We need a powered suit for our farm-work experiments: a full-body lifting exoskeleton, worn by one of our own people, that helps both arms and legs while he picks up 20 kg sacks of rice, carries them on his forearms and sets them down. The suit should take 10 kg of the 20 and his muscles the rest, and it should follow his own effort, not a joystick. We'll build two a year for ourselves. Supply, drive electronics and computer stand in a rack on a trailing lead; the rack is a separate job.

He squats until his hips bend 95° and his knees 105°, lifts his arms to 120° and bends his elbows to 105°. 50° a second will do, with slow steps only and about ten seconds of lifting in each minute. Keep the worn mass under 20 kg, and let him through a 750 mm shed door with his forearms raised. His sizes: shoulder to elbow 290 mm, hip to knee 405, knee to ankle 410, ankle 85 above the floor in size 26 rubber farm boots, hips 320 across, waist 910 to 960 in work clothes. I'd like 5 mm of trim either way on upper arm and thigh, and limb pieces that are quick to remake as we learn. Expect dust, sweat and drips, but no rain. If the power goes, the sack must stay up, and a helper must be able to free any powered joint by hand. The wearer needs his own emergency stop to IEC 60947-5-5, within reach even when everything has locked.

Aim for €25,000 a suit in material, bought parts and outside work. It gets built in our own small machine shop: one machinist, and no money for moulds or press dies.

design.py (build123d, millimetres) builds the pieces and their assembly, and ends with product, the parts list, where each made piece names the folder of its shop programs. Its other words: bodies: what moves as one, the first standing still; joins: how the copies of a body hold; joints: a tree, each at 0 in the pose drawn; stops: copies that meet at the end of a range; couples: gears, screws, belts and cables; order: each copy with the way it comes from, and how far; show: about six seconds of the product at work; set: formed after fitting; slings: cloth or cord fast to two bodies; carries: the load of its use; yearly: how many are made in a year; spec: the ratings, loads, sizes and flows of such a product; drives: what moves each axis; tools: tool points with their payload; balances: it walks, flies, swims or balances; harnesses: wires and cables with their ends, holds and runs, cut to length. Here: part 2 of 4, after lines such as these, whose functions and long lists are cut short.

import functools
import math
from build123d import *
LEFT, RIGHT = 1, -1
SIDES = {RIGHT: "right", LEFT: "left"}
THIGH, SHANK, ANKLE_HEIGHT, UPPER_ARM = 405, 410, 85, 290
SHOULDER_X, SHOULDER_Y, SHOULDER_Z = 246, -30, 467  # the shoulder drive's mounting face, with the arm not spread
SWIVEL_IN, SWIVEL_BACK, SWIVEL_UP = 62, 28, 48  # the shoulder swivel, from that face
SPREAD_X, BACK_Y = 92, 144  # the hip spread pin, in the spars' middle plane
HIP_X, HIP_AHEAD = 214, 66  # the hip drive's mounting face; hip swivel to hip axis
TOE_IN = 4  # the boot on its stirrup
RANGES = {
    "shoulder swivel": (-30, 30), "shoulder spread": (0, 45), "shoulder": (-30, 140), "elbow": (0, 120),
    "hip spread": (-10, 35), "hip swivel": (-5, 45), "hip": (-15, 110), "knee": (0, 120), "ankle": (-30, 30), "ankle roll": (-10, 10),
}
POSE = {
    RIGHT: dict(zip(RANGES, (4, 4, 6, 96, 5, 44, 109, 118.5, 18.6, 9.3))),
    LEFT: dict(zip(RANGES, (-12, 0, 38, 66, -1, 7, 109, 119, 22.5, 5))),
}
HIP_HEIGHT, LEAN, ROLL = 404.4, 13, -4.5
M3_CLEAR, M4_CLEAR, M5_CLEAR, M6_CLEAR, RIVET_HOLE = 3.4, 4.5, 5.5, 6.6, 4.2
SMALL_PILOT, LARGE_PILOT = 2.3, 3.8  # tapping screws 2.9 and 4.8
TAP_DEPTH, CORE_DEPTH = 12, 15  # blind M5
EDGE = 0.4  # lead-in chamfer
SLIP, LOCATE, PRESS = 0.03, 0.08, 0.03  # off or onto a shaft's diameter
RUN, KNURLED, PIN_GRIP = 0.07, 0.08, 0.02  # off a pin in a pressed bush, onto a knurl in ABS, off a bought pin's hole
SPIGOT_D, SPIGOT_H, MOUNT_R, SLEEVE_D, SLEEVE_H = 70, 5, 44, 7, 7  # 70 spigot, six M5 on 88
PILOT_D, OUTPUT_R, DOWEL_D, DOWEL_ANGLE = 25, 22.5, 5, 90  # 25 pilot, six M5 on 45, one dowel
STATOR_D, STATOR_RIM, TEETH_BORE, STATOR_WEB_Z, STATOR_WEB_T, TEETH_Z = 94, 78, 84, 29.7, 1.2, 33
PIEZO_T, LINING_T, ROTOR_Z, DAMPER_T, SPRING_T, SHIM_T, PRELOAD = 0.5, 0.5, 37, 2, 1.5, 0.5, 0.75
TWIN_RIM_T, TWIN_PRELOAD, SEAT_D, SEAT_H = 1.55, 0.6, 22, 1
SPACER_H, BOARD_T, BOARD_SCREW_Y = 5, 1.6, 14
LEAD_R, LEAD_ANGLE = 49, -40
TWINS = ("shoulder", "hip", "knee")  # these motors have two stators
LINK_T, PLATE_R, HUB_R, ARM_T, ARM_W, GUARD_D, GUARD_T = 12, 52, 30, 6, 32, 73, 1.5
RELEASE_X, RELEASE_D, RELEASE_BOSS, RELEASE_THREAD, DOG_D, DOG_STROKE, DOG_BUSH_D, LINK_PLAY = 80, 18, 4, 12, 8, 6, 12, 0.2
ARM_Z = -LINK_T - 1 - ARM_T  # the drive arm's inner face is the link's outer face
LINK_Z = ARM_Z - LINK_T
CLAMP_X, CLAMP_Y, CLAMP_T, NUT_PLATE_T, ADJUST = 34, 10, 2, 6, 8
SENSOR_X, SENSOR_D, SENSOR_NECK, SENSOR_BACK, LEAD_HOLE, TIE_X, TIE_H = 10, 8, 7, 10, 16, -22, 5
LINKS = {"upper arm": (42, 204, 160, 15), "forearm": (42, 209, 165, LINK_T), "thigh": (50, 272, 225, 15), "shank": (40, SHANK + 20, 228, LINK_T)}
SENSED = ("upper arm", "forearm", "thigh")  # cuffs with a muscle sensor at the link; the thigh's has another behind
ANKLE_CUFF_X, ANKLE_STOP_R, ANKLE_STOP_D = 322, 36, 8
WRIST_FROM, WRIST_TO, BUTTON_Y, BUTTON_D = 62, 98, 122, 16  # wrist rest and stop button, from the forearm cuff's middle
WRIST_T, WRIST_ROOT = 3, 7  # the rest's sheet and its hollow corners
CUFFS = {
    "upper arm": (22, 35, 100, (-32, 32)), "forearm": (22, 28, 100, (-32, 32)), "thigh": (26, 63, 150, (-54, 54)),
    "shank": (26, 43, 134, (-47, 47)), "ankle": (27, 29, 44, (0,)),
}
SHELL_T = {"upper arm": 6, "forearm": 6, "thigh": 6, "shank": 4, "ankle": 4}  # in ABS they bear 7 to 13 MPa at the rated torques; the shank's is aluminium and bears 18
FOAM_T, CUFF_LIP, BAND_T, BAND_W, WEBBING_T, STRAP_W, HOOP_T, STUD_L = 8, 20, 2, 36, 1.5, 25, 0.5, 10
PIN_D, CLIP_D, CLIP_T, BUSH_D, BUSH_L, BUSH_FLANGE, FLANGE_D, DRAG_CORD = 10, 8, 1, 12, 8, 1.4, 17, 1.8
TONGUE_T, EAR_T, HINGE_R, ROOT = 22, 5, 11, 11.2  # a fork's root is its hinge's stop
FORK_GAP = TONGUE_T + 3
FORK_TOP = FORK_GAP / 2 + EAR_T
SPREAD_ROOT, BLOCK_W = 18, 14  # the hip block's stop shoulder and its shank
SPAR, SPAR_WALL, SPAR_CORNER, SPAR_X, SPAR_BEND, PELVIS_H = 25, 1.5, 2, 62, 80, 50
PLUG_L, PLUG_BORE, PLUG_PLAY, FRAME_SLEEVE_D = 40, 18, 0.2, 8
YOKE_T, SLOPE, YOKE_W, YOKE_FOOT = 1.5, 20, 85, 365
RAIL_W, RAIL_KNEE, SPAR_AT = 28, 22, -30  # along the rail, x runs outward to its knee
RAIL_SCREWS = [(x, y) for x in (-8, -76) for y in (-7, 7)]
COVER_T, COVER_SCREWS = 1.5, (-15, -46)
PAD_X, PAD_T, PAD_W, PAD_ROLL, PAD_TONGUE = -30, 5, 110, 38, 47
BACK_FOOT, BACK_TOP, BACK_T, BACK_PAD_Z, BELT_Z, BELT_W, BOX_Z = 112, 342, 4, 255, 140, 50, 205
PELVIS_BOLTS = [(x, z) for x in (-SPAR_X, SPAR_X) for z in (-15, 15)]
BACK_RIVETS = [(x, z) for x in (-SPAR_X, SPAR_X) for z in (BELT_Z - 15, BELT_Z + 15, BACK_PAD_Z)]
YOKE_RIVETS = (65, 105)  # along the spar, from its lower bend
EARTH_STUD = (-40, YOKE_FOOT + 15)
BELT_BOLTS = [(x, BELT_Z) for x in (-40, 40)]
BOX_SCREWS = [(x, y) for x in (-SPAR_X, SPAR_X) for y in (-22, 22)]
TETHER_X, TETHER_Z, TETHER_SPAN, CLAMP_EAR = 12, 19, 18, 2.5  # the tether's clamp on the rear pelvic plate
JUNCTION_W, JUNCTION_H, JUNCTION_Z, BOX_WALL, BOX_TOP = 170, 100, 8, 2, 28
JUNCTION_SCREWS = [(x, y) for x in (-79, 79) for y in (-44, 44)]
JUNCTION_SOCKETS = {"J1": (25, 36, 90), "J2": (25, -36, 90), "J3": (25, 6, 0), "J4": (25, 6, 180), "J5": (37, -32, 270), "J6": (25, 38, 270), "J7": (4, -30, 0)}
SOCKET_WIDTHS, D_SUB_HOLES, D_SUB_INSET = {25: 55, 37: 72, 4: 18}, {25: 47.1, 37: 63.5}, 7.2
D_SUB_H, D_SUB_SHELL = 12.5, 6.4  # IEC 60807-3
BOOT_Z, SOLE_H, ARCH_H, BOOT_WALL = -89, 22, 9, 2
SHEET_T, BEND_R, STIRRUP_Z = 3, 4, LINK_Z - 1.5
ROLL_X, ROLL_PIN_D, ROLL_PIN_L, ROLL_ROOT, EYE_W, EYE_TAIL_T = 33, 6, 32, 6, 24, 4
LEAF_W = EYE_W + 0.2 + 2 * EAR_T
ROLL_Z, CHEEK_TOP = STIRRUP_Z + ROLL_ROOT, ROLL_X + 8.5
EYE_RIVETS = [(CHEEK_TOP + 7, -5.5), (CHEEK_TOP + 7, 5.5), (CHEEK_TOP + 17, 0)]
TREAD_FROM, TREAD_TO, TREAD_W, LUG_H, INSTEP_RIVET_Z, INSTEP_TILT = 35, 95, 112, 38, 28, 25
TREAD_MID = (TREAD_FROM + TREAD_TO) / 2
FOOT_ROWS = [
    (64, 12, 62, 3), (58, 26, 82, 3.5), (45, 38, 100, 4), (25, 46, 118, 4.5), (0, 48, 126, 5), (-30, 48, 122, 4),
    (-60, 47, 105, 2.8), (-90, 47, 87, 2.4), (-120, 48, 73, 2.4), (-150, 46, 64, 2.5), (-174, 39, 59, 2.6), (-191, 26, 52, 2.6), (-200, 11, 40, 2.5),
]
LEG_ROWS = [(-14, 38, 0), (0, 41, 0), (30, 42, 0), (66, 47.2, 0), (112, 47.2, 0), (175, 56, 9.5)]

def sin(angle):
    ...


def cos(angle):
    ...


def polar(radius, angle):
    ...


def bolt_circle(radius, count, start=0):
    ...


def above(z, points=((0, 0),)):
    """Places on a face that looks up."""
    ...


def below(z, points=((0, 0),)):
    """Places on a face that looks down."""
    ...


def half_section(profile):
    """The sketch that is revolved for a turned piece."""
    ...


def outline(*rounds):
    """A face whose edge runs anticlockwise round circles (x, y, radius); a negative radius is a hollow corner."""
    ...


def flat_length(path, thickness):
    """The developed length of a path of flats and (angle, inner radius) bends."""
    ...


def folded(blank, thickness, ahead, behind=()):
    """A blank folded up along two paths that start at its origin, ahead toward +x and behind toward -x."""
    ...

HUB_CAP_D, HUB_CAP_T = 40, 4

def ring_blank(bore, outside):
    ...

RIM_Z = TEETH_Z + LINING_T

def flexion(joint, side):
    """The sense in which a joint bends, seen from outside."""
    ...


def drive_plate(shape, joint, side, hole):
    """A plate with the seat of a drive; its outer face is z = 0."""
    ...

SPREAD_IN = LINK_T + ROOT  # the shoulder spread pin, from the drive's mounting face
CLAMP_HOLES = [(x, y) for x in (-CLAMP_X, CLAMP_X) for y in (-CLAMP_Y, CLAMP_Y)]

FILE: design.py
def make_slotted_plate(joint):
    """The elbow's or knee's plate; its slots set the limb's length to the wearer."""
    link, length = ("upper arm", UPPER_ARM) if joint == "elbow" else ("thigh", THIGH)
    width, _, middle, _ = LINKS[link]
    end, edge = middle - length - CLAMP_X - ADJUST, width / 2
    with BuildSketch() as sketch:
        add(outline((0, 0, PLATE_R), (-72, edge + 25, -25), (end, edge - 9, 9), (end, 9 - edge, 9), (-72, -edge - 25, -25)))
        with Locations((middle - length, 0)):
            with Locations(*CLAMP_HOLES):
                SlotCenterToCenter(2 * ADJUST, M5_CLEAR, mode=Mode.SUBTRACT)
            with Locations((SENSOR_X, 0)):
                SlotCenterToCenter(2 * ADJUST, LEAD_HOLE, mode=Mode.SUBTRACT)
        if joint == "knee":
            with Locations((-94, 0)):
                SlotOverall(64, 22, mode=Mode.SUBTRACT)
    return drive_plate(sketch.sketch, joint, LEFT, M5_CLEAR if joint in TWINS else SLEEVE_D)


# ================================================================ Links
ANKLE_CUFF_HOLES = [(-12, 0), (12, 0)]
CAP_RECESS_D, WRIST_SEAT = HUB_CAP_D + 1, WRIST_T - CLAMP_T


def inner_face(link):
    """A link's face toward the wearer, from its drive's mounting face."""
    return ARM_Z - LINKS[link][3]


def wrist_seat():
    """The step on the forearm link's end that the wrist rest lies in"""
    with BuildSketch() as seat, Locations((LINKS["forearm"][2] - CLAMP_PLATE[0] / 2 - 0.5, 0)):
        RectangleRounded(CLAMP_PLATE[0] + 8, 2 * HUB_R + 4, 6, align=(Align.MIN, Align.CENTER))
    return seat.sketch


def make_link(link):
    """Solid, as the one-sided cuff twists it: the thigh's by 4 degrees at the rated torque. z = 0 is the face toward the wearer."""
    width, length, middle, thickness = LINKS[link]
    with BuildPart() as part:
        with BuildSketch():
            tip = [(SHANK, 0, width / 2)] if link == "shank" else [(length - 8, 8 - width / 2, 8), (length - 8, width / 2 - 8, 8)]
            add(outline((0, 0, HUB_R), *tip))
        extrude(amount=thickness)
        if thickness > LINK_T:
            Cylinder(CAP_RECESS_D / 2, 2 * (thickness - LINK_T), mode=Mode.SUBTRACT)
        if link == "forearm":
            extrude(Pos(0, 0, thickness) * wrist_seat(), amount=WRIST_SEAT, dir=(0, 0, -1), mode=Mode.SUBTRACT)
        Hole(PILOT_D / 2)
        with Locations((RELEASE_X, 0)):
            Hole(DOG_BUSH_D / 2)
        with Locations((middle, 0)), Locations(*CLAMP_HOLES):
            Hole(M5_CLEAR / 2)
        if link in SENSED:
            with Locations((middle + SENSOR_X, 0)):
                Hole(LEAD_HOLE / 2)
        if link == "shank":
            with Locations((ANKLE_CUFF_X, 0)), Locations(*ANKLE_CUFF_HOLES):
                Hole(LARGE_PILOT / 2)
            with Locations((SHANK, 0), (SHANK - ANKLE_STOP_R, 0)):
                Hole(BUSH_D / 2)
    return part.part


CLAMP_PLATE = (2 * CLAMP_X + 17, 2 * CLAMP_Y + 26)


def make_clamp_plate():
    with BuildPart() as part:
        with BuildSketch():
            RectangleRounded(*CLAMP_PLATE, 4)
        extrude(amount=CLAMP_T)
        with Locations(*CLAMP_HOLES):
            Hole(M5_CLEAR / 2)
        with Locations((SENSOR_X, 0)):
            Hole(LEAD_HOLE / 2)
    return part.part


WRIST_BEND, WRIST_FLOORS, BUTTON_UP, BUTTON_TAB_R = 8, {LEFT: 76, RIGHT: 100}, 22, 13
WRIST_SIDE, WRIST_LIPS = CLAMP_PLATE[1] / 2 + WRIST_ROOT + 1, {LEFT: 17, RIGHT: BUTTON_UP + BUTTON_TAB_R}


def wrist_layout(side):
    """The forearm's clamp plate, which runs on and curls under the wrist: x toward the arm's underside. The right one carries the stop button."""
    length, half = CLAMP_PLATE[0], CLAMP_PLATE[1] / 2
    path = [WRIST_SIDE, (90, WRIST_BEND), WRIST_FLOORS[side], (90, WRIST_BEND), WRIST_LIPS[side]]
    end = flat_length(path, WRIST_T)
    tab = [(end - BUTTON_TAB_R, BUTTON_Y, BUTTON_TAB_R), (end - 2 * BUTTON_TAB_R - WRIST_ROOT, WRIST_TO + WRIST_ROOT, -WRIST_ROOT)] if side == RIGHT else [(end - 5, WRIST_TO - 5, 5)]
    with BuildSketch() as blank:
        root = (half + WRIST_ROOT, WRIST_FROM - WRIST_ROOT, -WRIST_ROOT)
        add(outline((4 - half, 4 - length / 2, 4), (half - 4, 4 - length / 2, 4), root, (end - 5, WRIST_FROM + 5, 5), *tab, (12 - half, WRIST_TO - 12, 12)))
        with Locations(*[(y, x) for x, y in CLAMP_HOLES]):
            Circle(M5_CLEAR / 2, mode=Mode.SUBTRACT)
        with Locations((0, SENSOR_X)):
            Circle(LEAD_HOLE / 2, mode=Mode.SUBTRACT)
        if side == RIGHT:
            with Locations(tab[0][:2]):
                Circle(BUTTON_D / 2 + 0.15, mode=Mode.SUBTRACT)
            mirror(about=Plane.XZ, mode=Mode.REPLACE)
    return blank.sketch, WRIST_T, path, [half]


def make_wrist_rest(side):
    return folded(*wrist_layout(side))


NUT_PLATE = (2 * CLAMP_X + 12, 2 * CLAMP_Y + 12)


def make_nut_plate():
    with BuildPart() as part:
        with BuildSketch():
            RectangleRounded(*NUT_PLATE, 6)
            with Locations((-13, 0)):
                RectangleRounded(30, 22, 5.5, mode=Mode.SUBTRACT)
            with Locations((23, 0)):
                RectangleRounded(12, 22, 5.5, mode=Mode.SUBTRACT)
        extrude(amount=NUT_PLATE_T)
        with Locations(*CLAMP_HOLES):
            Hole(2.5)
        with Locations((SENSOR_X, 0)):
            Hole(SENSOR_D / 2)  # M8
    return part.part


def make_muscle_sensor():
    """A load button that feels the muscle harden, level with the liner."""
    with BuildPart() as part:
        revolve(half_section([(0, -SENSOR_NECK), (5, -SENSOR_NECK), (5, 0), (SENSOR_D, 0), (SENSOR_D, FOAM_T, 1.5), (0, FOAM_T)]), Axis.Z)
    return part.part


def make_hamstring_sensor():
    """The same button with a hexagon head, which seats on the outside of the thigh cuff."""
    with BuildPart() as part:
        revolve(half_section([(0, -SHELL_T["thigh"]), (SENSOR_D, -SHELL_T["thigh"]), (SENSOR_D, FOAM_T, 1.5), (0, FOAM_T)]), Axis.Z)
        with BuildSketch(Plane.XY.offset(-SENSOR_BACK)):
            RegularPolygon(5.5, 6, major_radius=False)
        extrude(amount=SENSOR_BACK - SHELL_T["thigh"])
    return part.part


def make_tie_mount():
    with BuildPart() as part:
        with BuildSketch():
            RectangleRounded(10, 20, 2)
        extrude(amount=1.5)
        Box(10, 7, TIE_H, align=(Align.CENTER, Align.CENTER, Align.MIN))
        with Locations((0, 0, 2.5)):
            Box(5, 8, 2, mode=Mode.SUBTRACT)
    return part.part


# ================================================================ Cuffs and straps. A layout is (blank, thickness, path ahead, path behind).
def cuff_layout(limb, tapped=SENSOR_D):
    flat, radius, length, straps = CUFFS[limb]
    path = [flat, (90, radius - SHELL_T[limb]), CUFF_LIP]
    half = flat_length(path, SHELL_T[limb])
    with BuildSketch() as blank:
        RectangleRounded(2 * half, length, 8)
        with Locations(*[(y, x) for x, y in (ANKLE_CUFF_HOLES if limb == "ankle" else CLAMP_HOLES)]):
            Circle(M5_CLEAR / 2, mode=Mode.SUBTRACT)
        with Locations(*[(way * (half - CUFF_LIP / 2), y) for way in (-1, 1) for y in straps]):
            Circle(M4_CLEAR / 2, mode=Mode.SUBTRACT)
        if limb in SENSED:
            with Locations((0, -SENSOR_X), (0, SENSOR_X)):
                Circle(LEAD_HOLE / 2, mode=Mode.SUBTRACT)
        if limb == "thigh":
            with Locations((CUFF_LIP / 2 - half, 0)):
                Circle(tapped / 2, mode=Mode.SUBTRACT)
    return blank.sketch, SHELL_T[limb], path, path


def make_cuff(limb):
    return folded(*cuff_layout(limb))


def liner_layout(limb):
    flat, radius, length, straps = CUFFS[limb]
    path = [flat, (90, radius - SHELL_T[limb] - FOAM_T), CUFF_LIP + 2]
    half = flat_length(path, FOAM_T)
    with BuildSketch() as blank:
        RectangleRounded(2 * half, length + 4, 8)
        RectangleRounded(NUT_PLATE[1] + 2, NUT_PLATE[0] + 2, 6, mode=Mode.SUBTRACT)
        with Locations(*[(way * (half - 2 - CUFF_LIP / 2), y) for way in (-1, 1) for y in straps]):
            Circle(5.5, mode=Mode.SUBTRACT)
        if limb == "thigh":
            with Locations((2 + CUFF_LIP / 2 - half, 0)):
                Circle(SENSOR_D / 2 + 1, mode=Mode.SUBTRACT)
    return blank.sketch, FOAM_T, path, path


def make_liner(limb):
    return folded(*liner_layout(limb))


def riveted_strip(width, thickness, path):
    """A strip whose origin is its rivet on the cuff's rear lip."""
    length = flat_length(path, thickness) + CUFF_LIP / 2
    with BuildSketch() as blank:
        with Locations(((length - CUFF_LIP) / 2, 0)):
            RectangleRounded(length, width, 3)
        Circle(RIVET_HOLE / 2, mode=Mode.SUBTRACT)
    return blank.sketch, thickness, path, [CUFF_LIP / 2]


def band_path(limb, over=0):
    flat, radius = CUFFS[limb][:2]
    return [CUFF_LIP / 2, (120 if limb in ("shank", "ankle") else 165, flat + radius + over), 4]


def band_thickness(limb):
    return BAND_T - HOOP_T if limb == "thigh" else BAND_T


def band_layout(limb):
    """The felt pad under a strap; on the thigh it lines a hoop."""
    return riveted_strip(BAND_W, band_thickness(limb), band_path(limb))


def make_band(limb):
    return folded(*band_layout(limb))


def hoop_layout():
    """Spring strip: with the strap unbuckled, a hand bends it open to let the thigh in and out."""
    return riveted_strip(BAND_W - 1, HOOP_T, band_path("thigh", band_thickness("thigh")))


def make_hoop():
    return folded(*hoop_layout())


def strap_layout(limb):
    flat, radius = CUFFS[limb][:2]
    tail = 70 if limb == "thigh" else 25  # the thigh's lets out from a girth of 525 to 610
    return riveted_strip(STRAP_W, WEBBING_T, [CUFF_LIP / 2, (180, flat + radius + BAND_T), CUFF_LIP, (tail, radius + BAND_T), 4])


def make_strap(limb):
    return folded(*strap_layout(limb))


def make_buckle(width, stud):
    """Cam buckle; its stud points to -z, and the strap runs along x under the cam."""
    with BuildPart() as part:
        with BuildSketch():
            RectangleRounded(CUFF_LIP - 2, width + 8, 3)
        extrude(amount=8)
        with Locations((0, 0, BAND_T)):
            Box(CUFF_LIP, width + 1.5, 8, align=(Align.CENTER, Align.CENTER, Align.MIN), mode=Mode.SUBTRACT)
        with BuildSketch(Plane.XZ):
            add(outline((-4, BAND_T + WEBBING_T + 2.3, 2.5), (10, 7.5, 1)))
        extrude(amount=width / 2 + 1, both=True)
        Cylinder(2, stud, align=(Align.CENTER, Align.CENTER, Align.MAX))
    return part.part


# ================================================================ Free hinges
# A drive's peak torque tilts them with 2100 N on each aluminium ear, 42 MPa, and as much pressure on the bushes.
ANKLE_BUSH_L = LINK_T / 2 - 0.5


def hinge_bush(length):
    return [(PIN_D, -length), (BUSH_D + PRESS, -length, 0.3), (BUSH_D + PRESS, 0), (FLANGE_D, 0), (FLANGE_D, BUSH_FLANGE, 0.3), (PIN_D, BUSH_FLANGE, 0.3)]


def make_hinge_bush(length):
    with BuildPart() as part:
        revolve(half_section(hinge_bush(length)), Axis.Z)
    return part.part


def make_drag_ring():
    """An O-ring round a bush's flange: it keeps grease in and dust out, and damps the hinge."""
    with BuildPart() as part:
        Torus((FLANGE_D + DRAG_CORD) / 2, DRAG_CORD / 2)
    return part.part


GROOVE_Z, GROOVE_W = -2 * FORK_TOP - 0.1, CLIP_T + 0.05  # the groove of an E-clip DIN 6799
HINGE_PIN = [
    (0, GROOVE_Z - 3.5), (PIN_D - RUN, GROOVE_Z - 3.5, 0.8), (PIN_D - RUN, GROOVE_Z - GROOVE_W), (CLIP_D, GROOVE_Z - GROOVE_W),
    (CLIP_D, GROOVE_Z), (PIN_D - RUN, GROOVE_Z), (PIN_D - RUN, 0), (15, 0), (15, 2, 0.6), (0, 2),
]


def make_hinge_pin():
    with BuildPart() as part:
        revolve(half_section(HINGE_PIN), Axis.Z)
    return part.part


def stop_corner(root, facing, reach, x=0, y=0):
    """The far corner of a flat stop face, root from the pin at x, y; the fork's root lies on it when it has turned to that facing."""
    return x + root * cos(facing) - reach * sin(facing), y + root * sin(facing) + reach * cos(facing), 0


TONGUE_REACH = SWIVEL_IN - SPREAD_IN


def tongue_plan():
    """Round the swivel pin."""
    turn, end = RANGES["shoulder swivel"][1], TONGUE_REACH + ROOT
    horns = [stop_corner(ROOT, 180 - way * turn, -way * HINGE_R) for way in (1, -1)]
    return outline((end, -HINGE_R, 0), (end, HINGE_R, 0), (6, HINGE_R + 6, -6), horns[0], (0, 0, HINGE_R), horns[1], (6, -HINGE_R - 6, -6))


def tongue_side():
    """Round the spread pin."""
    low, high = RANGES["shoulder spread"]
    horns = [stop_corner(ROOT, facing, reach, TONGUE_REACH) for facing, reach in ((low, -HINGE_R), (high, HINGE_R - 1))]
    return outline((-HINGE_R, -HINGE_R, 0), horns[0], (TONGUE_REACH, 0, HINGE_R), horns[1], (TONGUE_REACH - 8, HINGE_R + 7, -7), (-HINGE_R, HINGE_R, 0))


def make_shoulder_tongue():
    """Cross block: tongue of the shoulder swivel, about z, and of the shoulder spread, about y."""
    with BuildPart() as part:
        extrude(tongue_plan(), amount=TONGUE_T, both=True)
        extrude(Plane.XZ * tongue_side(), amount=TONGUE_T, both=True, mode=Mode.INTERSECT)
        with Locations(Pos(), Pos(TONGUE_REACH, 0, 0) * Rot(90, 0, 0)):
            Hole(BUSH_D / 2)
    return part.part


RAIL_FOOT = Pos(-RAIL_KNEE, 0, -FORK_TOP) * Rot(0, SLOPE, 0)  # the rail's face on the yoke, from the swivel
RAIL_FRONT = RAIL_FOOT * Pos(0, -RAIL_W / 2, SPAR / 2) * Rot(90, 0, 0)  # the middle of the left rail's front face
PLUG_BOLT = RAIL_FOOT * Pos(SPAR_AT, (RAIL_W + PLUG_L) / 2, SPAR / 2) * Rot(0, -90, 0)
RAIL_BORE_X, RAIL_SLOT_DEPTH = -60, 1.5


def rail_slot():
    """The floor of the slot in the rail's top."""
    with BuildSketch(Plane(RAIL_FOOT).offset(SPAR - RAIL_SLOT_DEPTH)) as slot, Locations((-48, 0)):
        SlotOverall(56, 9)
    return slot.sketch


def make_yoke_rail(side):
    """Lies on the shoulder's slope and ends in the fork of the shoulder swivel; its hollow square plug goes back into the spar."""
    on_slope = lambda x, z: tuple((RAIL_FOOT * Pos(x, 0, z)).position)[::2]
    with BuildPart() as part:
        with BuildSketch(Plane.XZ):
            hollow = on_slope(-(2 * FORK_TOP + 10 - (SPAR + 10) * cos(SLOPE)) / sin(SLOPE), SPAR + 10)
            add(outline((-RAIL_KNEE, -FORK_TOP, 0), (HINGE_R - 3, 3 - FORK_TOP, 3), (HINGE_R - 3, FORK_TOP - 3, 3), (*hollow, -10), (*on_slope(4 - YOKE_W, SPAR - 4), 4), (*on_slope(-YOKE_W, 0), 0)))
            with Locations(on_slope(RAIL_BORE_X, SPAR / 2)):
                Circle(PLUG_BORE / 2, mode=Mode.SUBTRACT)
        extrude(amount=RAIL_W / 2, both=True)
        with BuildSketch(Plane(RAIL_FRONT).offset(-RAIL_W)), Locations((SPAR_AT, 0)):
            RectangleRounded(*[SPAR - 2 * SPAR_WALL - PLUG_PLAY] * 2, SPAR_CORNER)
        extrude(amount=-PLUG_L)
        with Locations(RAIL_FRONT * Pos(SPAR_AT, 0)):
            Hole(PLUG_BORE / 2)
        with Locations(PLUG_BOLT):
            Cylinder(M5_CLEAR / 2, SPAR, mode=Mode.SUBTRACT)
        extrude(rail_slot(), amount=SPAR, mode=Mode.SUBTRACT)
        Box(2 * ROOT, RAIL_W, FORK_GAP, mode=Mode.SUBTRACT)
        Hole(PIN_D / 2)
        with Locations(RAIL_FOOT), Locations(*below(0, RAIL_SCREWS)):
            CounterBoreHole(2.1, 2.5, TAP_DEPTH, CORE_DEPTH)
        with Locations(*[RAIL_FRONT * Pos(x, 0) for x in COVER_SCREWS]):
            CounterBoreHole(1.25, 1.5, 8, 10)  # M3, tapped 8 deep
        if side == RIGHT:
            mirror(about=Plane.XZ, mode=Mode.REPLACE)
    return part.part


def make_rail_cover():
    """Closes the bores in the rail's front."""
    with BuildPart() as part:
        with BuildSketch(), Locations((-YOKE_W / 2, 0)):
            RectangleRounded(YOKE_W - 2, SPAR - 2, 3)
        extrude(amount=COVER_T)
        with Locations(*[(x, 0) for x in COVER_SCREWS]):
            Hole(M3_CLEAR / 2)
    return part.part


BLOCK_END = (HIP_X - LINK_T - SPREAD_X, HIP_AHEAD - BACK_Y)  # the hip swivel, from the spread pin


def hip_block_plan():
    """Its shank slants forward round the wearer's seat."""
    low, high = RANGES["hip swivel"]
    knee = Vector(SPREAD_ROOT + 12, 0)
    along = (Vector(BLOCK_END) - knee).normalized()
    beside = lambda at, ahead, off: tuple(at + along * ahead + Vector(-along.Y, along.X) * off)[:2]
    hollow = BLOCK_W / 2 + 8
    return outline(
        (-HINGE_R, -HINGE_R, 0), (SPREAD_ROOT + 9, -HINGE_R - 8, -8), (*beside(Vector(BLOCK_END), -18, -hollow), -8),
        stop_corner(ROOT, low - 90, -9, *BLOCK_END), (*BLOCK_END, HINGE_R), stop_corner(ROOT, high - 90, HINGE_R, *BLOCK_END), (*BLOCK_END, HINGE_R),
        (*beside(Vector(BLOCK_END), -18, hollow), -8), (*beside(knee, 14, hollow), -8), (SPREAD_ROOT + 4, FORK_TOP - 4, 4), (-HINGE_R, FORK_TOP, 0),
    )


def make_hip_block():
    """Tongue of the hip spread, about y, and of the hip swivel, about z. Its shoulder meets the flats on the rear pelvic plate's end."""
    with BuildPart() as part:
        extrude(hip_block_plan(), amount=TONGUE_T / 2, both=True)
        with Locations((0, HINGE_R, 0)):
            Box(2 * SPREAD_ROOT, TONGUE_T, TONGUE_T, align=(Align.CENTER, Align.MIN, Align.CENTER), mode=Mode.SUBTRACT)
        with Locations(Pos(*BLOCK_END), Rot(90, 0, 0)):
            Hole(BUSH_D / 2)
    return part.part


# ================================================================ Trunk. Flat pieces lie with x to the left, y up and z forward.
def swivel_place(side):
    """The shoulder swivel in the trunk."""
    return Pos(side * (SHOULDER_X - SWIVEL_IN), SHOULDER_Y + SWIVEL_BACK, SHOULDER_Z + SWIVEL_UP)


BACK_FRONT = BACK_Y - SPAR / 2
SPAR_END = (swivel_place(LEFT) * RAIL_FOOT * Pos(SPAR_AT, RAIL_W / 2, SPAR / 2)).position
SPAR_SLANT = (SPAR_END.X - SPAR_X) / sin(SLOPE)
SPAR_KNEE, KNEE_CUT = SPAR_END.Z - SPAR_SLANT * cos(SLOPE), SPAR_BEND * sin(SLOPE / 2) / cos(SLOPE / 2)
SPAR_RUNS = (SPAR_KNEE - KNEE_CUT + PELVIS_H / 2, SPAR_SLANT - KNEE_CUT - SPAR_BEND, BACK_Y - SPAR_BEND - SPAR_END.Y)  # its three straights
YOKE_HOLES = [(side * (SPAR_X + along * sin(SLOPE)), SPAR_KNEE + along * cos(SLOPE)) for side in SIDES for along in YOKE_RIVETS]


def spar_holes(side):
    """Place, diameter and depth of each, drilled along the place's -z."""
    front = lambda holes: [Pos(x, BACK_FRONT, z) * Rot(90, 0, 0) for x, z in holes if x * side > 0]
    rear = [Pos(x, BACK_FRONT + SPAR, BOX_Z + z) * Rot(-90, 0, 0) for x, z in BOX_SCREWS if x * side > 0]
    cross = Pos(side * SPAR_END.X, SPAR_END.Y + PLUG_L / 2, SPAR_END.Z) * Rot(0, side * (90 + SLOPE), 0) * Pos(0, 0, SPAR / 2)
    kinds = ((front(PELVIS_BOLTS), FRAME_SLEEVE_D, SPAR), (front(BACK_RIVETS + YOKE_HOLES), RIVET_HOLE, SPAR_WALL), (rear, SMALL_PILOT, SPAR_WALL), ([cross], M5_CLEAR, SPAR))
    return [(at, d, depth) for places, d, depth in kinds for at in places]


def make_spar(side):
    """Carries one side's shoulder moment to the hip: 44 N m with a loaded level arm is 43 MPa and bends it by under 2 degrees."""
    with BuildPart() as part:
        with BuildSketch(mode=Mode.PRIVATE) as section:
            RectangleRounded(SPAR, SPAR, SPAR_CORNER)
            offset(amount=-SPAR_WALL, mode=Mode.SUBTRACT)
        at = Pos(side * SPAR_X, BACK_Y, -PELVIS_H / 2) * Rot(0, 0, 90 - 90 * side)  # z along the tube, x into the next bend
        for run, angle in zip(SPAR_RUNS, (SLOPE, 90, 0)):
            extrude(at * section.sketch, amount=run)
            at = at * Pos(0, 0, run)
            if angle:
                revolve(at * section.sketch, Axis((SPAR_BEND, 0, 0), (0, 1, 0)).located(at), angle)
                at = at * Pos(SPAR_BEND, 0, 0) * Rot(0, angle, 0) * Pos(-SPAR_BEND, 0, 0) * Rot(0, 0, -90 * side)
        for place, d, depth in spar_holes(side):
            with Locations(place):
                Hole(d / 2, depth + 1)
    return part.part


FRAME_SLEEVE = [(5.2, 0), (FRAME_SLEEVE_D - SLIP, 0, 0.3), (FRAME_SLEEVE_D - SLIP, 2 * FORK_TOP - 0.04, 0.3), (5.2, 2 * FORK_TOP - 0.04)]


def make_frame_sleeve():
    """Dowels both pelvic plates to a spar, and keeps the bolt from crushing the tube."""
    with BuildPart() as part:
        revolve(half_section(FRAME_SLEEVE), Axis.Z)
    return part.part


def make_back_frame():
    """The panel across the spars, for the belt and the back pad."""
    with BuildPart() as part:
        with BuildSketch():
            with Locations((0, (BACK_FOOT + BACK_TOP) / 2)):
                RectangleRounded(2 * SPAR_X + SPAR, BACK_TOP - BACK_FOOT, 10)
            with Locations((0, BACK_PAD_Z)), GridLocations(0, 74, 1, 2):
                RectangleRounded(70, 58, 14, mode=Mode.SUBTRACT)
        extrude(amount=BACK_T)
        with Locations(*BELT_BOLTS):
            Hole(M5_CLEAR / 2)
        with Locations(*BACK_RIVETS):
            Hole(RIVET_HOLE / 2)
    return part.part


TETHER_HOLES = [(TETHER_X + way * TETHER_SPAN, TETHER_Z) for way in (-1, 1)]
SPREAD_HOLES = [(side * SPREAD_X, 0) for side in SIDES]


def make_pelvic_plate():
    with BuildPart() as part:
        with BuildSketch():
            low, high = RANGES["hip spread"]
            corner = (SPAR_X + SPAR / 2, PELVIS_H / 2 - 6, 6)
            half = [(corner[0], -corner[1], 6), stop_corner(SPREAD_ROOT, low, -12, SPREAD_X), (SPREAD_X, 0, SPREAD_ROOT - 0.2), stop_corner(SPREAD_ROOT, high, 12, SPREAD_X), corner]
            add(outline(*half, *[(-x, y, r) for x, y, r in half[::-1]]))
            RectangleRounded(2 * SPAR_X - SPAR - 6, 26, 10, mode=Mode.SUBTRACT)
        extrude(amount=EAR_T)
        for holes, d in ((PELVIS_BOLTS, FRAME_SLEEVE_D), (SPREAD_HOLES, PIN_D), (TETHER_HOLES, 3)):
            with Locations(*holes):
                Hole(d / 2)
    return part.part


YOKE_ROLL = SPAR_BEND - SPAR / 2 - YOKE_T + 1  # it lies on the spar's straights, and just clear in the bend
YOKE_FLAT = BACK_FRONT - SHOULDER_Y - SWIVEL_BACK - YOKE_ROLL - YOKE_T  # from the roll's end to the rail's middle
YOKE_PATH = [5, (90, YOKE_ROLL), YOKE_FLAT + RAIL_W / 2]


def yoke_arm(side):
    """Where an arm leaves the yoke's back panel, and its blank."""
    top = (swivel_place(LEFT) * RAIL_FOOT * Pos(-YOKE_W / 2, 0, 0)).position
    place = Pos(side * top.X, top.Z) * Rot(0, 0, 90 - side * SLOPE) * Pos(-YOKE_PATH[0] - YOKE_ROLL - YOKE_T, 0)
    length = flat_length(YOKE_PATH, YOKE_T)
    with BuildSketch() as blank:
        Rectangle(length, YOKE_W, align=(Align.MIN, Align.CENTER))
        fillet(blank.vertices().group_by(Axis.X)[-1], 4)
        with Locations(*[(length - RAIL_W / 2 + y, -side * (x + YOKE_W / 2)) for x, y in RAIL_SCREWS]):
            Circle(M5_CLEAR / 2, mode=Mode.SUBTRACT)
    return place, blank.sketch


def yoke_panel():
    outer, inner = [tuple((yoke_arm(LEFT)[0] * Pos(0, y)).position)[:2] for y in (-YOKE_W / 2, YOKE_W / 2)]
    half = [(92, YOKE_FOOT + 10, 10), (*outer, 0), (*inner, 0), (24, inner[1] - 14, -14)]
    with BuildSketch() as panel:
        add(outline(*half, *[(-x, y, r) for x, y, r in half[::-1]]))
        with Locations(*YOKE_HOLES):
            Circle(RIVET_HOLE / 2, mode=Mode.SUBTRACT)
        with Locations(EARTH_STUD):
            Circle(2.25, mode=Mode.SUBTRACT)
    return panel.sketch


def make_yoke():
    """The skin under the spars: it ties them together and backs the shoulder pads."""
    with BuildPart() as part:
        extrude(yoke_panel(), amount=YOKE_T)
        for place, blank in map(yoke_arm, SIDES):
            add(place * folded(blank, YOKE_T, YOKE_PATH))
    return part.part


def pad_layout(side, foam=False):
    """A shoulder pad's shell or its foam: x forward, z down. Its tongue draws the chest upright, and bears 9 MPa at the hips' rated torque."""
    thickness, depth = (FOAM_T, PAD_T + FOAM_T) if foam else (PAD_T, PAD_T)
    ahead, behind = [RAIL_W / 2 + 8, (70, PAD_ROLL - depth), PAD_TONGUE - 3 * foam], [YOKE_FLAT - 10 - 3 * foam]
    tip, root, back = flat_length(ahead, thickness), flat_length(ahead[:2], thickness), -flat_length(behind, thickness)
    edge = PAD_W / 2 - 2 * foam
    with BuildSketch() as blank:
        add(outline((back + 6, 6 - edge, 6), (root + 14, 30 - edge, 30), (tip - 14, 28 - edge, 14), (tip - 14, edge - 38, 14), (root + 1, edge - 8, 8), (back + 6, edge - 6, 6)))
        with Locations(*[(y, x - PAD_X) for x, y in RAIL_SCREWS]):
            Circle(5.5 if foam else SLEEVE_D / 2 + 0.25, mode=Mode.SUBTRACT)
        if side == LEFT:
            mirror(about=Plane.XZ, mode=Mode.REPLACE)
    return blank.sketch, thickness, ahead, behind


def make_shoulder_pad(side):
    return folded(*pad_layout(side))


def make_shoulder_foam(side):
    return folded(*pad_layout(side, foam=True))


def make_back_pad():
    with BuildPart() as part:
        with BuildSketch():
            RectangleRounded(104, 170, 16)
        extrude(amount=20)
    return part.part


BELT_R, BELT_FLAT, BELT_LAP = 112, 48, 3  # a girth of 896; the tail lets it out to 980


def belt_layout():
    """One end is fast in the buckle; the other runs through it, and lies on the first."""
    fast, free = [BELT_FLAT, (180, BELT_R), BELT_FLAT + 8], [BELT_FLAT, (180, BELT_R + BELT_LAP / 2), 2 * BELT_FLAT, (30, BELT_R + BELT_LAP), 6]
    ahead, behind = flat_length(fast, WEBBING_T), flat_length(free, WEBBING_T)
    with BuildSketch() as blank:
        with Locations(((ahead - behind) / 2, 0)):
            RectangleRounded(ahead + behind, BELT_W, 3)
        with Locations(*[(x, 0) for x, _ in BELT_BOLTS]):
            Circle(M5_CLEAR / 2, mode=Mode.SUBTRACT)
    return blank.sketch, WEBBING_T, fast, free


def make_belt():
    return folded(*belt_layout())


def make_belt_buckle():
    """Cam buckle; it grips each layer of webbing in a slot."""
    with BuildPart() as part:
        with BuildSketch(Plane.XY.offset(-3)):
            RectangleRounded(44, BELT_W + 10, 6)
        extrude(amount=BELT_LAP + 8)
        with Locations((14, 0, 0), (0, 0, BELT_LAP)):
            Box(46, BELT_W + 1.5, WEBBING_T - 0.2, mode=Mode.SUBTRACT)
    return part.part


def box_plan(inset=0):
    with BuildSketch() as plan:
        RectangleRounded(JUNCTION_W + 5 - 2 * inset, JUNCTION_H + 5 - 2 * inset, 5 - inset)
    return plan.sketch


def socket_place(ref):
    """The middle of a junction socket at the board's edge; x points out."""
    _, along, way = JUNCTION_SOCKETS[ref]
    at = (along, sin(way) * JUNCTION_H / 2) if way % 180 else (cos(way) * JUNCTION_W / 2, along)
    return Pos(*at) * Rot(0, 0, way)


def make_junction_tray():
    with BuildPart() as part:
        extrude(box_plan(), amount=JUNCTION_Z + BOARD_T - 0.3)
        extrude(Pos(0, 0, BOX_WALL) * box_plan(BOX_WALL), amount=BOX_TOP, mode=Mode.SUBTRACT)
        with Locations(*above(JUNCTION_Z, JUNCTION_SCREWS)):
            Cylinder(4, JUNCTION_Z, align=(Align.CENTER, Align.CENTER, Align.MAX))
            Hole(SMALL_PILOT / 2)
        with Locations(*BOX_SCREWS):
            Hole(M3_CLEAR / 2)
    return part.part


def make_junction_cover():
    """Its skirt laps over the tray's rim, against sweat and drips."""
    with BuildPart() as part:
        rim = JUNCTION_Z + BOARD_T
        extrude(Pos(0, 0, rim) * box_plan(), amount=BOX_TOP - rim)
        fillet(part.edges().group_by(Axis.Z)[-1], 2)
        extrude(Pos(0, 0, rim) * box_plan(-1.8), amount=4, both=True)
        extrude(box_plan(-0.3), amount=rim, mode=Mode.SUBTRACT)
        extrude(box_plan(BOX_WALL), amount=BOX_TOP - BOX_WALL, mode=Mode.SUBTRACT)
        for ref, (ways, _, _) in JUNCTION_SOCKETS.items():
            with Locations(Pos(0, 0, rim) * socket_place(ref)):
                Box(10, SOCKET_WIDTHS[ways], 27 if ways > 4 else 16, mode=Mode.SUBTRACT)
        with Locations(*above(BOX_TOP, JUNCTION_SCREWS)):
            Cylinder(4.8, BOX_TOP - rim, align=(Align.CENTER, Align.CENTER, Align.MAX))
            CounterBoreHole(M3_CLEAR / 2, 3.4, BOX_TOP - rim - 4)
    return part.part


def make_junction_board():
    with BuildPart() as part:
        with BuildSketch():
            RectangleRounded(JUNCTION_W, JUNCTION_H, 3)
        extrude(amount=BOARD_T)
        flanges = [socket_place(ref) * Pos(-D_SUB_INSET, end * D_SUB_HOLES[ways] / 2) for ref, (ways, _, _) in JUNCTION_SOCKETS.items() if ways in D_SUB_HOLES for end in (-1, 1)]
        with Locations(*JUNCTION_SCREWS, *flanges):
            Hole(1.6)
    return part.part


def make_d_sub(ways):
    """Right-angle D-sub; its flange stands at the board's edge, and its shell points along x."""
    with BuildPart() as part:
        Box(12.4, D_SUB_HOLES[ways] + 6, D_SUB_H, align=(Align.MAX, Align.CENTER, Align.MIN))
        with BuildSketch(Plane.YZ), Locations((0, D_SUB_H / 2)):
            RectangleRounded(D_SUB_HOLES[ways] - 8.7, 8, 2.5)
        extrude(amount=D_SUB_SHELL)
    return part.part


CLAMP_BORE = 19.9
CLAMP_RISE = CLAMP_EAR + CLAMP_BORE / 2 + 1


def make_tether_clamp():
    with BuildPart() as part:
        with BuildSketch():
            SlotCenterToCenter(2 * TETHER_SPAN, 10)
            with Locations(*bolt_circle(TETHER_SPAN, 2)):
                Circle(M3_CLEAR / 2, mode=Mode.SUBTRACT)
        extrude(amount=CLAMP_EAR)
        with BuildSketch(Plane.XZ):
            half = CLAMP_BORE / 2 + 3
            add(outline((-half, 0, 0), (half, 0, 0), (0, CLAMP_RISE, half)))
            with Locations((0, CLAMP_RISE)):
                Circle(CLAMP_BORE / 2, mode=Mode.SUBTRACT)
        extrude(amount=7, both=True)
    return part.part


BUTTON_BACK = 24


def make_stop_button():
    """For a 16 mm panel hole, IEC 60947-5-5. It faces the edge of the right hand, which can knock it with every joint locked"""
    with BuildPart() as part:
        revolve(half_section([(0, -BUTTON_BACK), (14, -BUTTON_BACK, 1), (14, -10), (BUTTON_D, -10), (BUTTON_D, 0), (20, 0), (20, 4), (14, 4), (14, 11), (29, 11), (29, 19, 3), (0, 19)]), Axis.Z)
    return part.part


# ================================================================ Ankle, stirrup and boot
ANKLE_GAP = LINK_T + 3
ANKLE_PIN = [(6, -ANKLE_GAP), (PIN_D - RUN, -ANKLE_GAP, 0.3), (PIN_D - RUN, 0), (30, 0), (30, 3, 1), (0, 3), (0, -0.5), (5, -0.5), (5, -4), (6, -4)]


def make_ankle_pin():
    with BuildPart() as part:
        revolve(half_section(ANKLE_PIN), Axis.Z)
    return part.part


# Knurled into the shank; its collar lies between shank and ankle leaf, and its nose runs in the leaf's slot.
ANKLE_STOP = [
    (0, 0.5 - LINK_T), (BUSH_D + KNURLED, 0.5 - LINK_T, EDGE), (BUSH_D + KNURLED, 0), (16, 0), (16, 1),
    (ANKLE_STOP_D, 1), (ANKLE_STOP_D, LINK_Z - STIRRUP_Z + SHEET_T, EDGE), (0, LINK_Z - STIRRUP_Z + SHEET_T),
]


def make_ankle_stop():
    with BuildPart() as part:
        revolve(half_section(ANKLE_STOP), Axis.Z)
    return part.part


LEAF_FORK = (ROLL_X - ROLL_ROOT - 4, ROLL_X + ROLL_ROOT)  # from and to, down from the ankle pin


def make_ankle_leaf():
    """Hangs on the ankle pin and ends in the fork of the roll hinge; in the shank's axes, from the ankle pin."""
    (low, high), (top, end) = RANGES["ankle"], LEAF_FORK
    with BuildPart() as part:
        with BuildSketch(Plane.XY.offset(STIRRUP_Z)):
            head = [(*polar(ANKLE_STOP_R, 180 + angle), 9) for angle in (low, high)]
            add(outline(head[0], (-ANKLE_STOP_R + 12, 0, 22), head[1], (-4, -LEAF_W / 2 - 12, -12), (end, -LEAF_W / 2, 0), (end, LEAF_W / 2, 0), (-4, LEAF_W / 2 + 12, -12)))
            with BuildLine(mode=Mode.PRIVATE):
                travel = CenterArc((0, 0), ANKLE_STOP_R, 180.5 - high, high - low - 1)
            SlotArc(travel, ANKLE_STOP_D + 0.6, mode=Mode.SUBTRACT)
            Circle(M6_CLEAR / 2, mode=Mode.SUBTRACT)
        extrude(amount=-SHEET_T)
        with Locations((top, 0, ROLL_Z)):
            Box(end - top, LEAF_W, 2 * ROLL_ROOT, align=(Align.MIN, Align.CENTER, Align.CENTER))
        with Locations(Pos(ROLL_X, 0, ROLL_Z) * Rot(90, 0, 0)):
            Box(2 * ROLL_ROOT, 4 * ROLL_ROOT, LEAF_W - 2 * EAR_T, mode=Mode.SUBTRACT)
            Hole((ROLL_PIN_D - PIN_GRIP) / 2)
    return part.part


def make_stirrup_eye():
    """Riveted to the stirrup's cheek; the two flats on its top meet the root of the leaf's fork."""
    turn, end, face = RANGES["ankle roll"][1], EYE_RIVETS[-1][0] + 6.5, STIRRUP_Z + EYE_TAIL_T
    horns = [stop_corner(ROLL_ROOT, 180 - way * turn, -way * 5, ROLL_X, ROLL_Z) for way in (1, -1)]
    with BuildPart() as part:
        with BuildSketch(Plane.XZ):
            eye = (ROLL_X, ROLL_Z, ROLL_ROOT - 0.15)
            add(outline((ROLL_X, STIRRUP_Z, 0), (end, STIRRUP_Z, 0), (end, face, 0), (CHEEK_TOP + 3, face + 4.5, -4.5), eye, horns[0], eye, horns[1]))
        extrude(amount=EYE_W / 2, both=True)
        with Locations(Pos(ROLL_X, 0, ROLL_Z) * Rot(90, 0, 0)):
            Hole((ROLL_PIN_D + 0.05) / 2)
        with Locations(*above(face, EYE_RIVETS)):
            Hole(RIVET_HOLE / 2)
    return part.part


CHEEK_X = STIRRUP_Z - BOOT_Z  # the stirrup's outer face, from the boot's middle


def stirrup_layout(side):
    """x runs down from the cheek's top edge, under the boot and up its inner side; y is forward on the left one."""
    corner, cheek = ARCH_H + BEND_R, ANKLE_HEIGHT - CHEEK_TOP
    path = [cheek - corner, (90, BEND_R), TREAD_W - 2 * BEND_R, (90, BEND_R), LUG_H - corner]
    heel, tread, end = [flat_length(path[:n], SHEET_T) for n in (1, 2, 5)]
    with BuildSketch() as blank:
        add(outline((4, -12, 4), (heel - 10, -10, 6), (heel - 1, TREAD_FROM - 1, -1), (end - 8, TREAD_FROM + 8, 8), (end - 8, TREAD_TO - 8, 8), (10, TREAD_TO - 10, 10)))
        with Locations(*[(x - CHEEK_TOP, y) for x, y in EYE_RIVETS], (cheek - INSTEP_RIVET_Z, TREAD_MID), (end - LUG_H + INSTEP_RIVET_Z, TREAD_MID)):
            Circle(RIVET_HOLE / 2, mode=Mode.SUBTRACT)
        with Locations((tread + 0.6 * TREAD_W, TREAD_MID)):
            SlotOverall(54, 24, mode=Mode.SUBTRACT)
        if side == RIGHT:
            mirror(about=Plane.XZ, mode=Mode.REPLACE)
    return blank.sketch, SHEET_T, path, []


def make_stirrup(side):
    return folded(*stirrup_layout(side))


def make_tread_pad():
    """Under the stirrup, level with the sole: the suit's weight goes through it to the ground."""
    with BuildPart() as part:
        with BuildSketch():
            RectangleRounded(TREAD_W - 20, TREAD_TO - TREAD_FROM - 12, 6)
        extrude(amount=ARCH_H - SHEET_T)
    return part.part


def instep_layout():
    """From its rivet inside the stirrup's inner lug, over the boot, and down outside the cheek through the buckle."""
    lean, knee, crown, rise, span = 45, 12, 53, 14, TREAD_W + SHEET_T + BAND_T + WEBBING_T
    slant = (span - (crown + WEBBING_T) * (1 + cos(lean)) - (knee + WEBBING_T) * (1 - cos(lean))) / sin(lean)
    drop = rise + (crown - knee) * sin(lean) - slant * cos(lean)
    path = [rise, (180 - lean, crown), slant, (lean, knee), drop + 18]
    length = flat_length(path, WEBBING_T)
    with BuildSketch() as blank:
        with Locations(((length - 7) / 2, 0)):
            RectangleRounded(length + 7, BELT_W, 11)
        Circle(RIVET_HOLE / 2, mode=Mode.SUBTRACT)
    return blank.sketch, WEBBING_T, path, [7]


def make_instep_strap():
    return folded(*instep_layout())

@functools.cache
def foot_body(grow=0.0):
    """The boot's foot, lofted from heel to toe, grown outward by grow."""
    sections, middle = [], SOLE_H - 6
    for k, (y, half, top, fullness) in enumerate(FOOT_ROWS):
        y += grow * (1 - 2 * k / (len(FOOT_ROWS) - 1)) ** 3
        reach = lambda angle: (abs(cos(angle)) ** fullness + abs(sin(angle)) ** fullness) ** (-1 / fullness)
        points = [((half + grow) * reach(a) * cos(a), y, middle + (top + grow - middle) * reach(a) * sin(a)) for a in range(0, 181, 15)]
        sections.append(Wire([Edge.make_spline(points, parameters=list(range(13))), Edge.make_line(points[-1], points[0])]))
    return Solid.make_loft(sections)


@functools.cache
def leg_body(grow=0.0):
    """The boot's leg, up along -x from the ankle's middle."""
    return Solid.make_loft([Wire.make_circle(radius + grow, Plane((-height, 0, -shift), z_dir=(-1, 0, 0))) for height, radius, shift in LEG_ROWS], ruled=True)


def limb_place(side):
    """Turns the trunk's axes into a limb's: x down, z outward."""
    return Location(Plane((0, 0, 0), x_dir=(0, 0, -1), z_dir=(side, 0, 0)))


def leaf_place(side):
    """The ankle leaf, from the shank's axes at the ankle pin."""
    return Rot(0, 0, flexion("ankle", side) * POSE[side]["ankle"])


def stirrup_place(side):
    return leaf_place(side) * Pos(ROLL_X, 0, ROLL_Z) * Rot(0, POSE[side]["ankle roll"], 0) * Pos(-ROLL_X, 0, -ROLL_Z)


def sole_place(side):
    """The floor under the boot's middle."""
    return stirrup_place(side) * Pos(ANKLE_HEIGHT, 0, BOOT_Z) * limb_place(side).inverse()


def make_boot_foot(side):
    worn = Pos(0, 0, -BOOT_Z) * sole_place(side) * Rot(0, 0, -side * TOE_IN)
    with BuildPart() as part:
        add(foot_body())
        add(Pos(0, 0, -0.1) * foot_body(-BOOT_WALL), mode=Mode.SUBTRACT)
        split(bisect_by=Plane.XY.offset(SOLE_H))
        add(worn.inverse() * leg_body(0.3), mode=Mode.SUBTRACT)
    return part.part


def make_boot_leg():
    with BuildPart() as part:
        add(leg_body())
        height, radius, shift = LEG_ROWS[-1]
        with Locations(Pos(3 - height, 0, -shift) * Rot(0, 90, 0)):
            Cylinder(radius + 0.8, 5)
        add(leg_body(-BOOT_WALL), mode=Mode.SUBTRACT)
    return part.part


def make_toe_cap():
    with BuildPart() as part:
        add(foot_body(1.4))
        add(Pos(0, 0, -0.1) * foot_body(0.15), mode=Mode.SUBTRACT)
        split(bisect_by=Plane.XY.offset(SOLE_H))
        split(bisect_by=Plane((0, -105, SOLE_H), z_dir=(0, -1, -0.8)))
    return part.part


def make_heel_band():
    """The pale band that stiffens the boot's heel."""
    with BuildPart() as part:
        add(foot_body(1.4))
        add(Pos(0, 0, -0.1) * foot_body(0.15), mode=Mode.SUBTRACT)
        with BuildSketch(Plane.YZ):
            add(outline((-26, SOLE_H + 2, 0), (-6, SOLE_H + 2, 0), (22, 30, -24), (70, 58, 0), (70, 72, 0), (14, 34, 34)))
        extrude(amount=TREAD_W, both=True, mode=Mode.INTERSECT)
    return part.part


def make_boot_sole():
    """The boot is bought whole. The stirrup's tread lies in its arch, between heel and forefoot, and the instep strap holds it down."""
    with BuildPart() as part:
        with BuildSketch():
            with BuildLine():
                edge = [(half + 2.5, y + 2.5 * (1 - 2 * k / (len(FOOT_ROWS) - 1))) for k, (y, half, _, _) in enumerate(FOOT_ROWS)]
                Spline(*edge[::-1], *[(-x, y) for x, y in edge], periodic=True)
            make_face()
        extrude(amount=SOLE_H)
        with Locations((0, -TREAD_MID)):
            Box(2 * TREAD_W, TREAD_TO - TREAD_FROM + 10, 2 * ARCH_H, mode=Mode.SUBTRACT)
        with Locations(*[(0, y) for y in (35, 5, -120, -140, -160, -180)]):
            Box(2 * TREAD_W, 6, 8, mode=Mode.SUBTRACT)
        with BuildSketch(Plane.XY.offset(SOLE_H)), Locations((0, 10), (0, -138)):
            RectangleRounded(70, 72, 26)
        extrude(amount=-13, mode=Mode.SUBTRACT)
    return part.part


# ================================================================ Standard parts
def make_screw(standard, d, length):
    """Socket screws and tapping screws; the face that bears on the work, or a countersunk head's top, is z = 0."""
    heads = {
        "ISO4762": [(d, 0), (1.5 * d + 1, 0), (1.5 * d + 1, d, 0.1 * d), (0, d)],
        "ISO10642": [(d, -0.62 * d), (2.24 * d, 0), (0, 0)],
        "ISO7380": [(d, 0), (1.9 * d, 0), (1.9 * d, 0.08 * d), (1.6 * d, 0.3 * d), (0.8 * d, 0.55 * d), (0, 0.55 * d)],
        "TAPPING": [(d, 0), (1.9 * d, 0), (1.9 * d, 0.8 * d, 0.3 * d), (0, 0.8 * d)],
    }
    tip = [(0.2 * d, -length), (d, 0.8 * d - length)] if standard == "TAPPING" else [(d, -length, 0.12 * d)]
    with BuildPart() as part:
        revolve(half_section([(0, -length), *tip, *heads[standard]]), Axis.Z)
        with BuildSketch(Plane.XY.offset(heads[standard][-1][1])):
            RegularPolygon((0.4 if standard == "ISO4762" else 0.3) * d, 6, major_radius=False)
        extrude(amount=-0.35 * d, mode=Mode.SUBTRACT)
    return part.part


def make_nut(d, across, height, collar=0):
    with BuildPart() as part:
        with BuildSketch():
            RegularPolygon(across / 2, 6, major_radius=False)
        extrude(amount=height)
        if collar:
            Cylinder(0.45 * across, height + collar, align=(Align.CENTER, Align.CENTER, Align.MIN))
        Hole(d / 2)
    return part.part


def make_dowel(d, length):
    with BuildPart() as part:
        revolve(half_section([(0, 0), (d, 0, 0.1 * d), (d, length, 0.1 * d), (0, length)]), Axis.Z)
    return part.part


def make_rivet(grip):
    with BuildPart() as part:
        revolve(half_section([(0, -grip - 2.4), (4, -grip - 1.8), (7, -grip), (4, -grip), (4, 0), (7, 0), (4, 1.8), (0, 2.4)]), Axis.Z)
    return part.part


def make_blind_rivet(grip):
    with BuildPart() as part:
        revolve(half_section([(0, -grip - 3), (4, -grip - 3), (6, -grip - 1), (6, -grip), (4, -grip), (4, 0), (8, 0), (7, 0.8), (0, 1.2)]), Axis.Z)
    return part.part


def make_e_clip():
    with BuildPart() as part:
        extrude(ring_blank(CLIP_D, 16), amount=CLIP_T)
        Box(16, 6.6, 4, align=(Align.MIN, Align.CENTER, Align.CENTER), mode=Mode.SUBTRACT)
    return part.part


# ================================================================ Putting it together
# Gears and bushes are greased. Threads in metal that have no lock nut take threadlocker, but for the earth stud.
PLACES, BODIES, D_SUB_COPIES = {}, {"trunk": []}, {}
ORDER, JOINS, JOINTS, STOPS, COUPLES, DRIVES, TOOLS, SLINGS, HARNESSES = [], [], [], [], [], [], [], [], []
TRUNK = Pos(0, 0, HIP_HEIGHT) * Rot(LEAN, ROLL, 0)
UP, DOWN, HERE = (0, 0, 1), (0, 0, -1), [Pos()]
STACK_RATE, LINING_FRICTION = 800, 0.16  # N/mm of spring, rubber, rotor and stator in series; lining on bronze
MOTOR_STALL = LINING_FRICTION * STACK_RATE * PRELOAD * (STATOR_D + TEETH_BORE) / 4000
MOTOR_RATED, MOTOR_RPM, EFFICIENCY = 2.3, 100, 0.92  # for a fifth of the time: the heat leaves through the base and the drum
TWIN_GAIN = 2 * TWIN_PRELOAD / PRELOAD  # 34 N m rated at the joint; a level arm asks 31 of its shoulder, the squat about 30 of each hip and 29 of each knee
# In the squat the elbow is just over the thigh: the wearer rises to swing an arm, and lifts the arm to spread a leg. He lifts a foot to turn it.
RISEN, ARM_UP, FOOT_UP = {"knee": 25, "hip": 25}, {"shoulder": 90}, {"knee": 25}
ARM_OUT = {**RISEN, "shoulder spread": 25}
MOVES_FIRST = {
    "shoulder swivel": ARM_OUT, "shoulder spread": RISEN, "shoulder": ARM_OUT, "elbow": ARM_OUT,
    "hip spread": ARM_UP, "hip swivel": ARM_UP, "ankle": FOOT_UP, "ankle roll": FOOT_UP,
}
LOAD_KG, RELIEF_KG = 20, 10  # of the 20 kg on the forearms the suit takes 10, and the wearer's muscles the rest


def point(frame, *at):
    return list((frame * Pos(*at)).position)


def way(frame, *along):
    return list((frame * Pos(*along)).position - frame.position)


def place(piece, body, where):
    """One more copy of a piece; gives its name."""
    PLACES.setdefault(piece, []).append(where)
    BODIES.setdefault(body, []).append(f"{piece}-{len(PLACES[piece])}")
    return BODIES[body][-1]


def put(steps, names, frame, source, travel=70):
    steps.append({"put": names, "from": way(frame, *source), "travel": travel})


def fit(steps, piece, body, frame, spots, source, join=None, travel=70):
    """Fits copies of a piece at spots in a frame, coming from source; join is (to which copy, how)."""
    names = [place(piece, body, frame * spot) for spot in spots]
    if source == "threaded":
        steps.append({"put": names, "in_place": source})
    else:
        put(steps, names, frame, source, travel)
    JOINS.extend([name, *join] for name in names if join)
    return names[0]


def group(name):
    """Starts a sub-assembly that is built aside; gives its list of steps."""
    ORDER.append({"group": name, "steps": []})
    return ORDER[-1]["steps"]


def fit_bearing(steps, name, fixed, turning, frame, z, source):
    rings = [place(f"{name} {ring} ring", body, frame * Pos(0, 0, z)) for ring, body in (("outer", fixed), ("inner", turning))]
    put(steps, rings, frame, source)
    return rings


def hinge(joint, side, on, moves, frame, sense, stop=None, holds_by="load"):
    """An axis of the suit. A free one is meant to swing between its stops: its load, the wearer's limb, moves it and keeps it."""
    name, travel = f"{SIDES[side]} {joint}", [end - POSE[side][joint] for end in RANGES[joint]]
    JOINTS.append({"name": name, "type": "hinge", "on": on, "moves": moves, "at": point(frame, 0, 0, 0), "axis": way(frame, 0, 0, sense), "range": travel})
    if joint in MOVES_FIRST:
        JOINTS[-1]["after"] = {f"{SIDES[side]} {first}": angle - POSE[side][first] for first, angle in MOVES_FIRST[joint].items()}
    if stop:
        JOINTS[-1]["holds_by"] = holds_by
        STOPS.extend({"joint": name, "at": end, "between": stop} for end in travel)


def fit_bushes(steps, piece, tongue, body, frame, thickness):
    fit(steps, piece, body, frame, above(thickness / 2), UP, (tongue, "press"))
    fit(steps, piece, body, frame, below(-thickness / 2), DOWN, (tongue, "press"))


def bush_tongue(steps, tongue, body, frame):
    fit_bushes(steps, "Hinge bush", tongue, body, frame, TONGUE_T)
    fit(steps, "Drag ring", body, frame, below(-(FORK_GAP + TONGUE_T) / 4), DOWN)
    return fit(steps, "Drag ring", body, frame, above((FORK_GAP + TONGUE_T) / 4), UP)


def fit_pin(steps, body, frame):
    pin = fit(steps, "Hinge pin", body, frame, above(FORK_TOP), UP, travel=2 * FORK_TOP + 6)
    fit(steps, "Hinge clip", body, frame, [Pos(0, 0, -FORK_TOP - 0.12) * Rot(180, 0, -90)], (0, -1, 0), (pin, "snap"), 14)


def fit_bolts(steps, body, frame, holes, front, back, bolt):
    """Through bolts from +z, with washers and lock nuts."""
    fit(steps, "Washer M5", body, frame, above(front, holes), UP, travel=15)
    fit(steps, bolt, body, frame, above(front + 1, holes), UP, travel=45)
    fit(steps, "Washer M5", body, frame, below(back, holes), DOWN, travel=15)
    fit(steps, "Lock nut M5", body, frame, below(back - 1, holes), DOWN, travel=15)


def build_stator(name, fixed, frame, lead, lead_frame):
    steps = group(name)
    stator = fit(steps, "Stator", fixed, frame, HERE, UP)
    piezo = fit(steps, "Piezo ring", fixed, frame, HERE, DOWN, (stator, "glue"))
    film = place(lead, fixed, lead_frame * Rot(0, 0, LEAD_ANGLE))
    put(steps, [film], frame, DOWN)
    JOINS.append([film, piezo, "solder"])
    return stator, film


def build_rotor(name, piece, spins, frame):
    steps = group(name)
    rotor = fit(steps, piece, spins, frame, HERE, UP)
    fit(steps, "Friction lining", spins, frame, below(RIM_Z), DOWN, (rotor, "glue"))
    return rotor
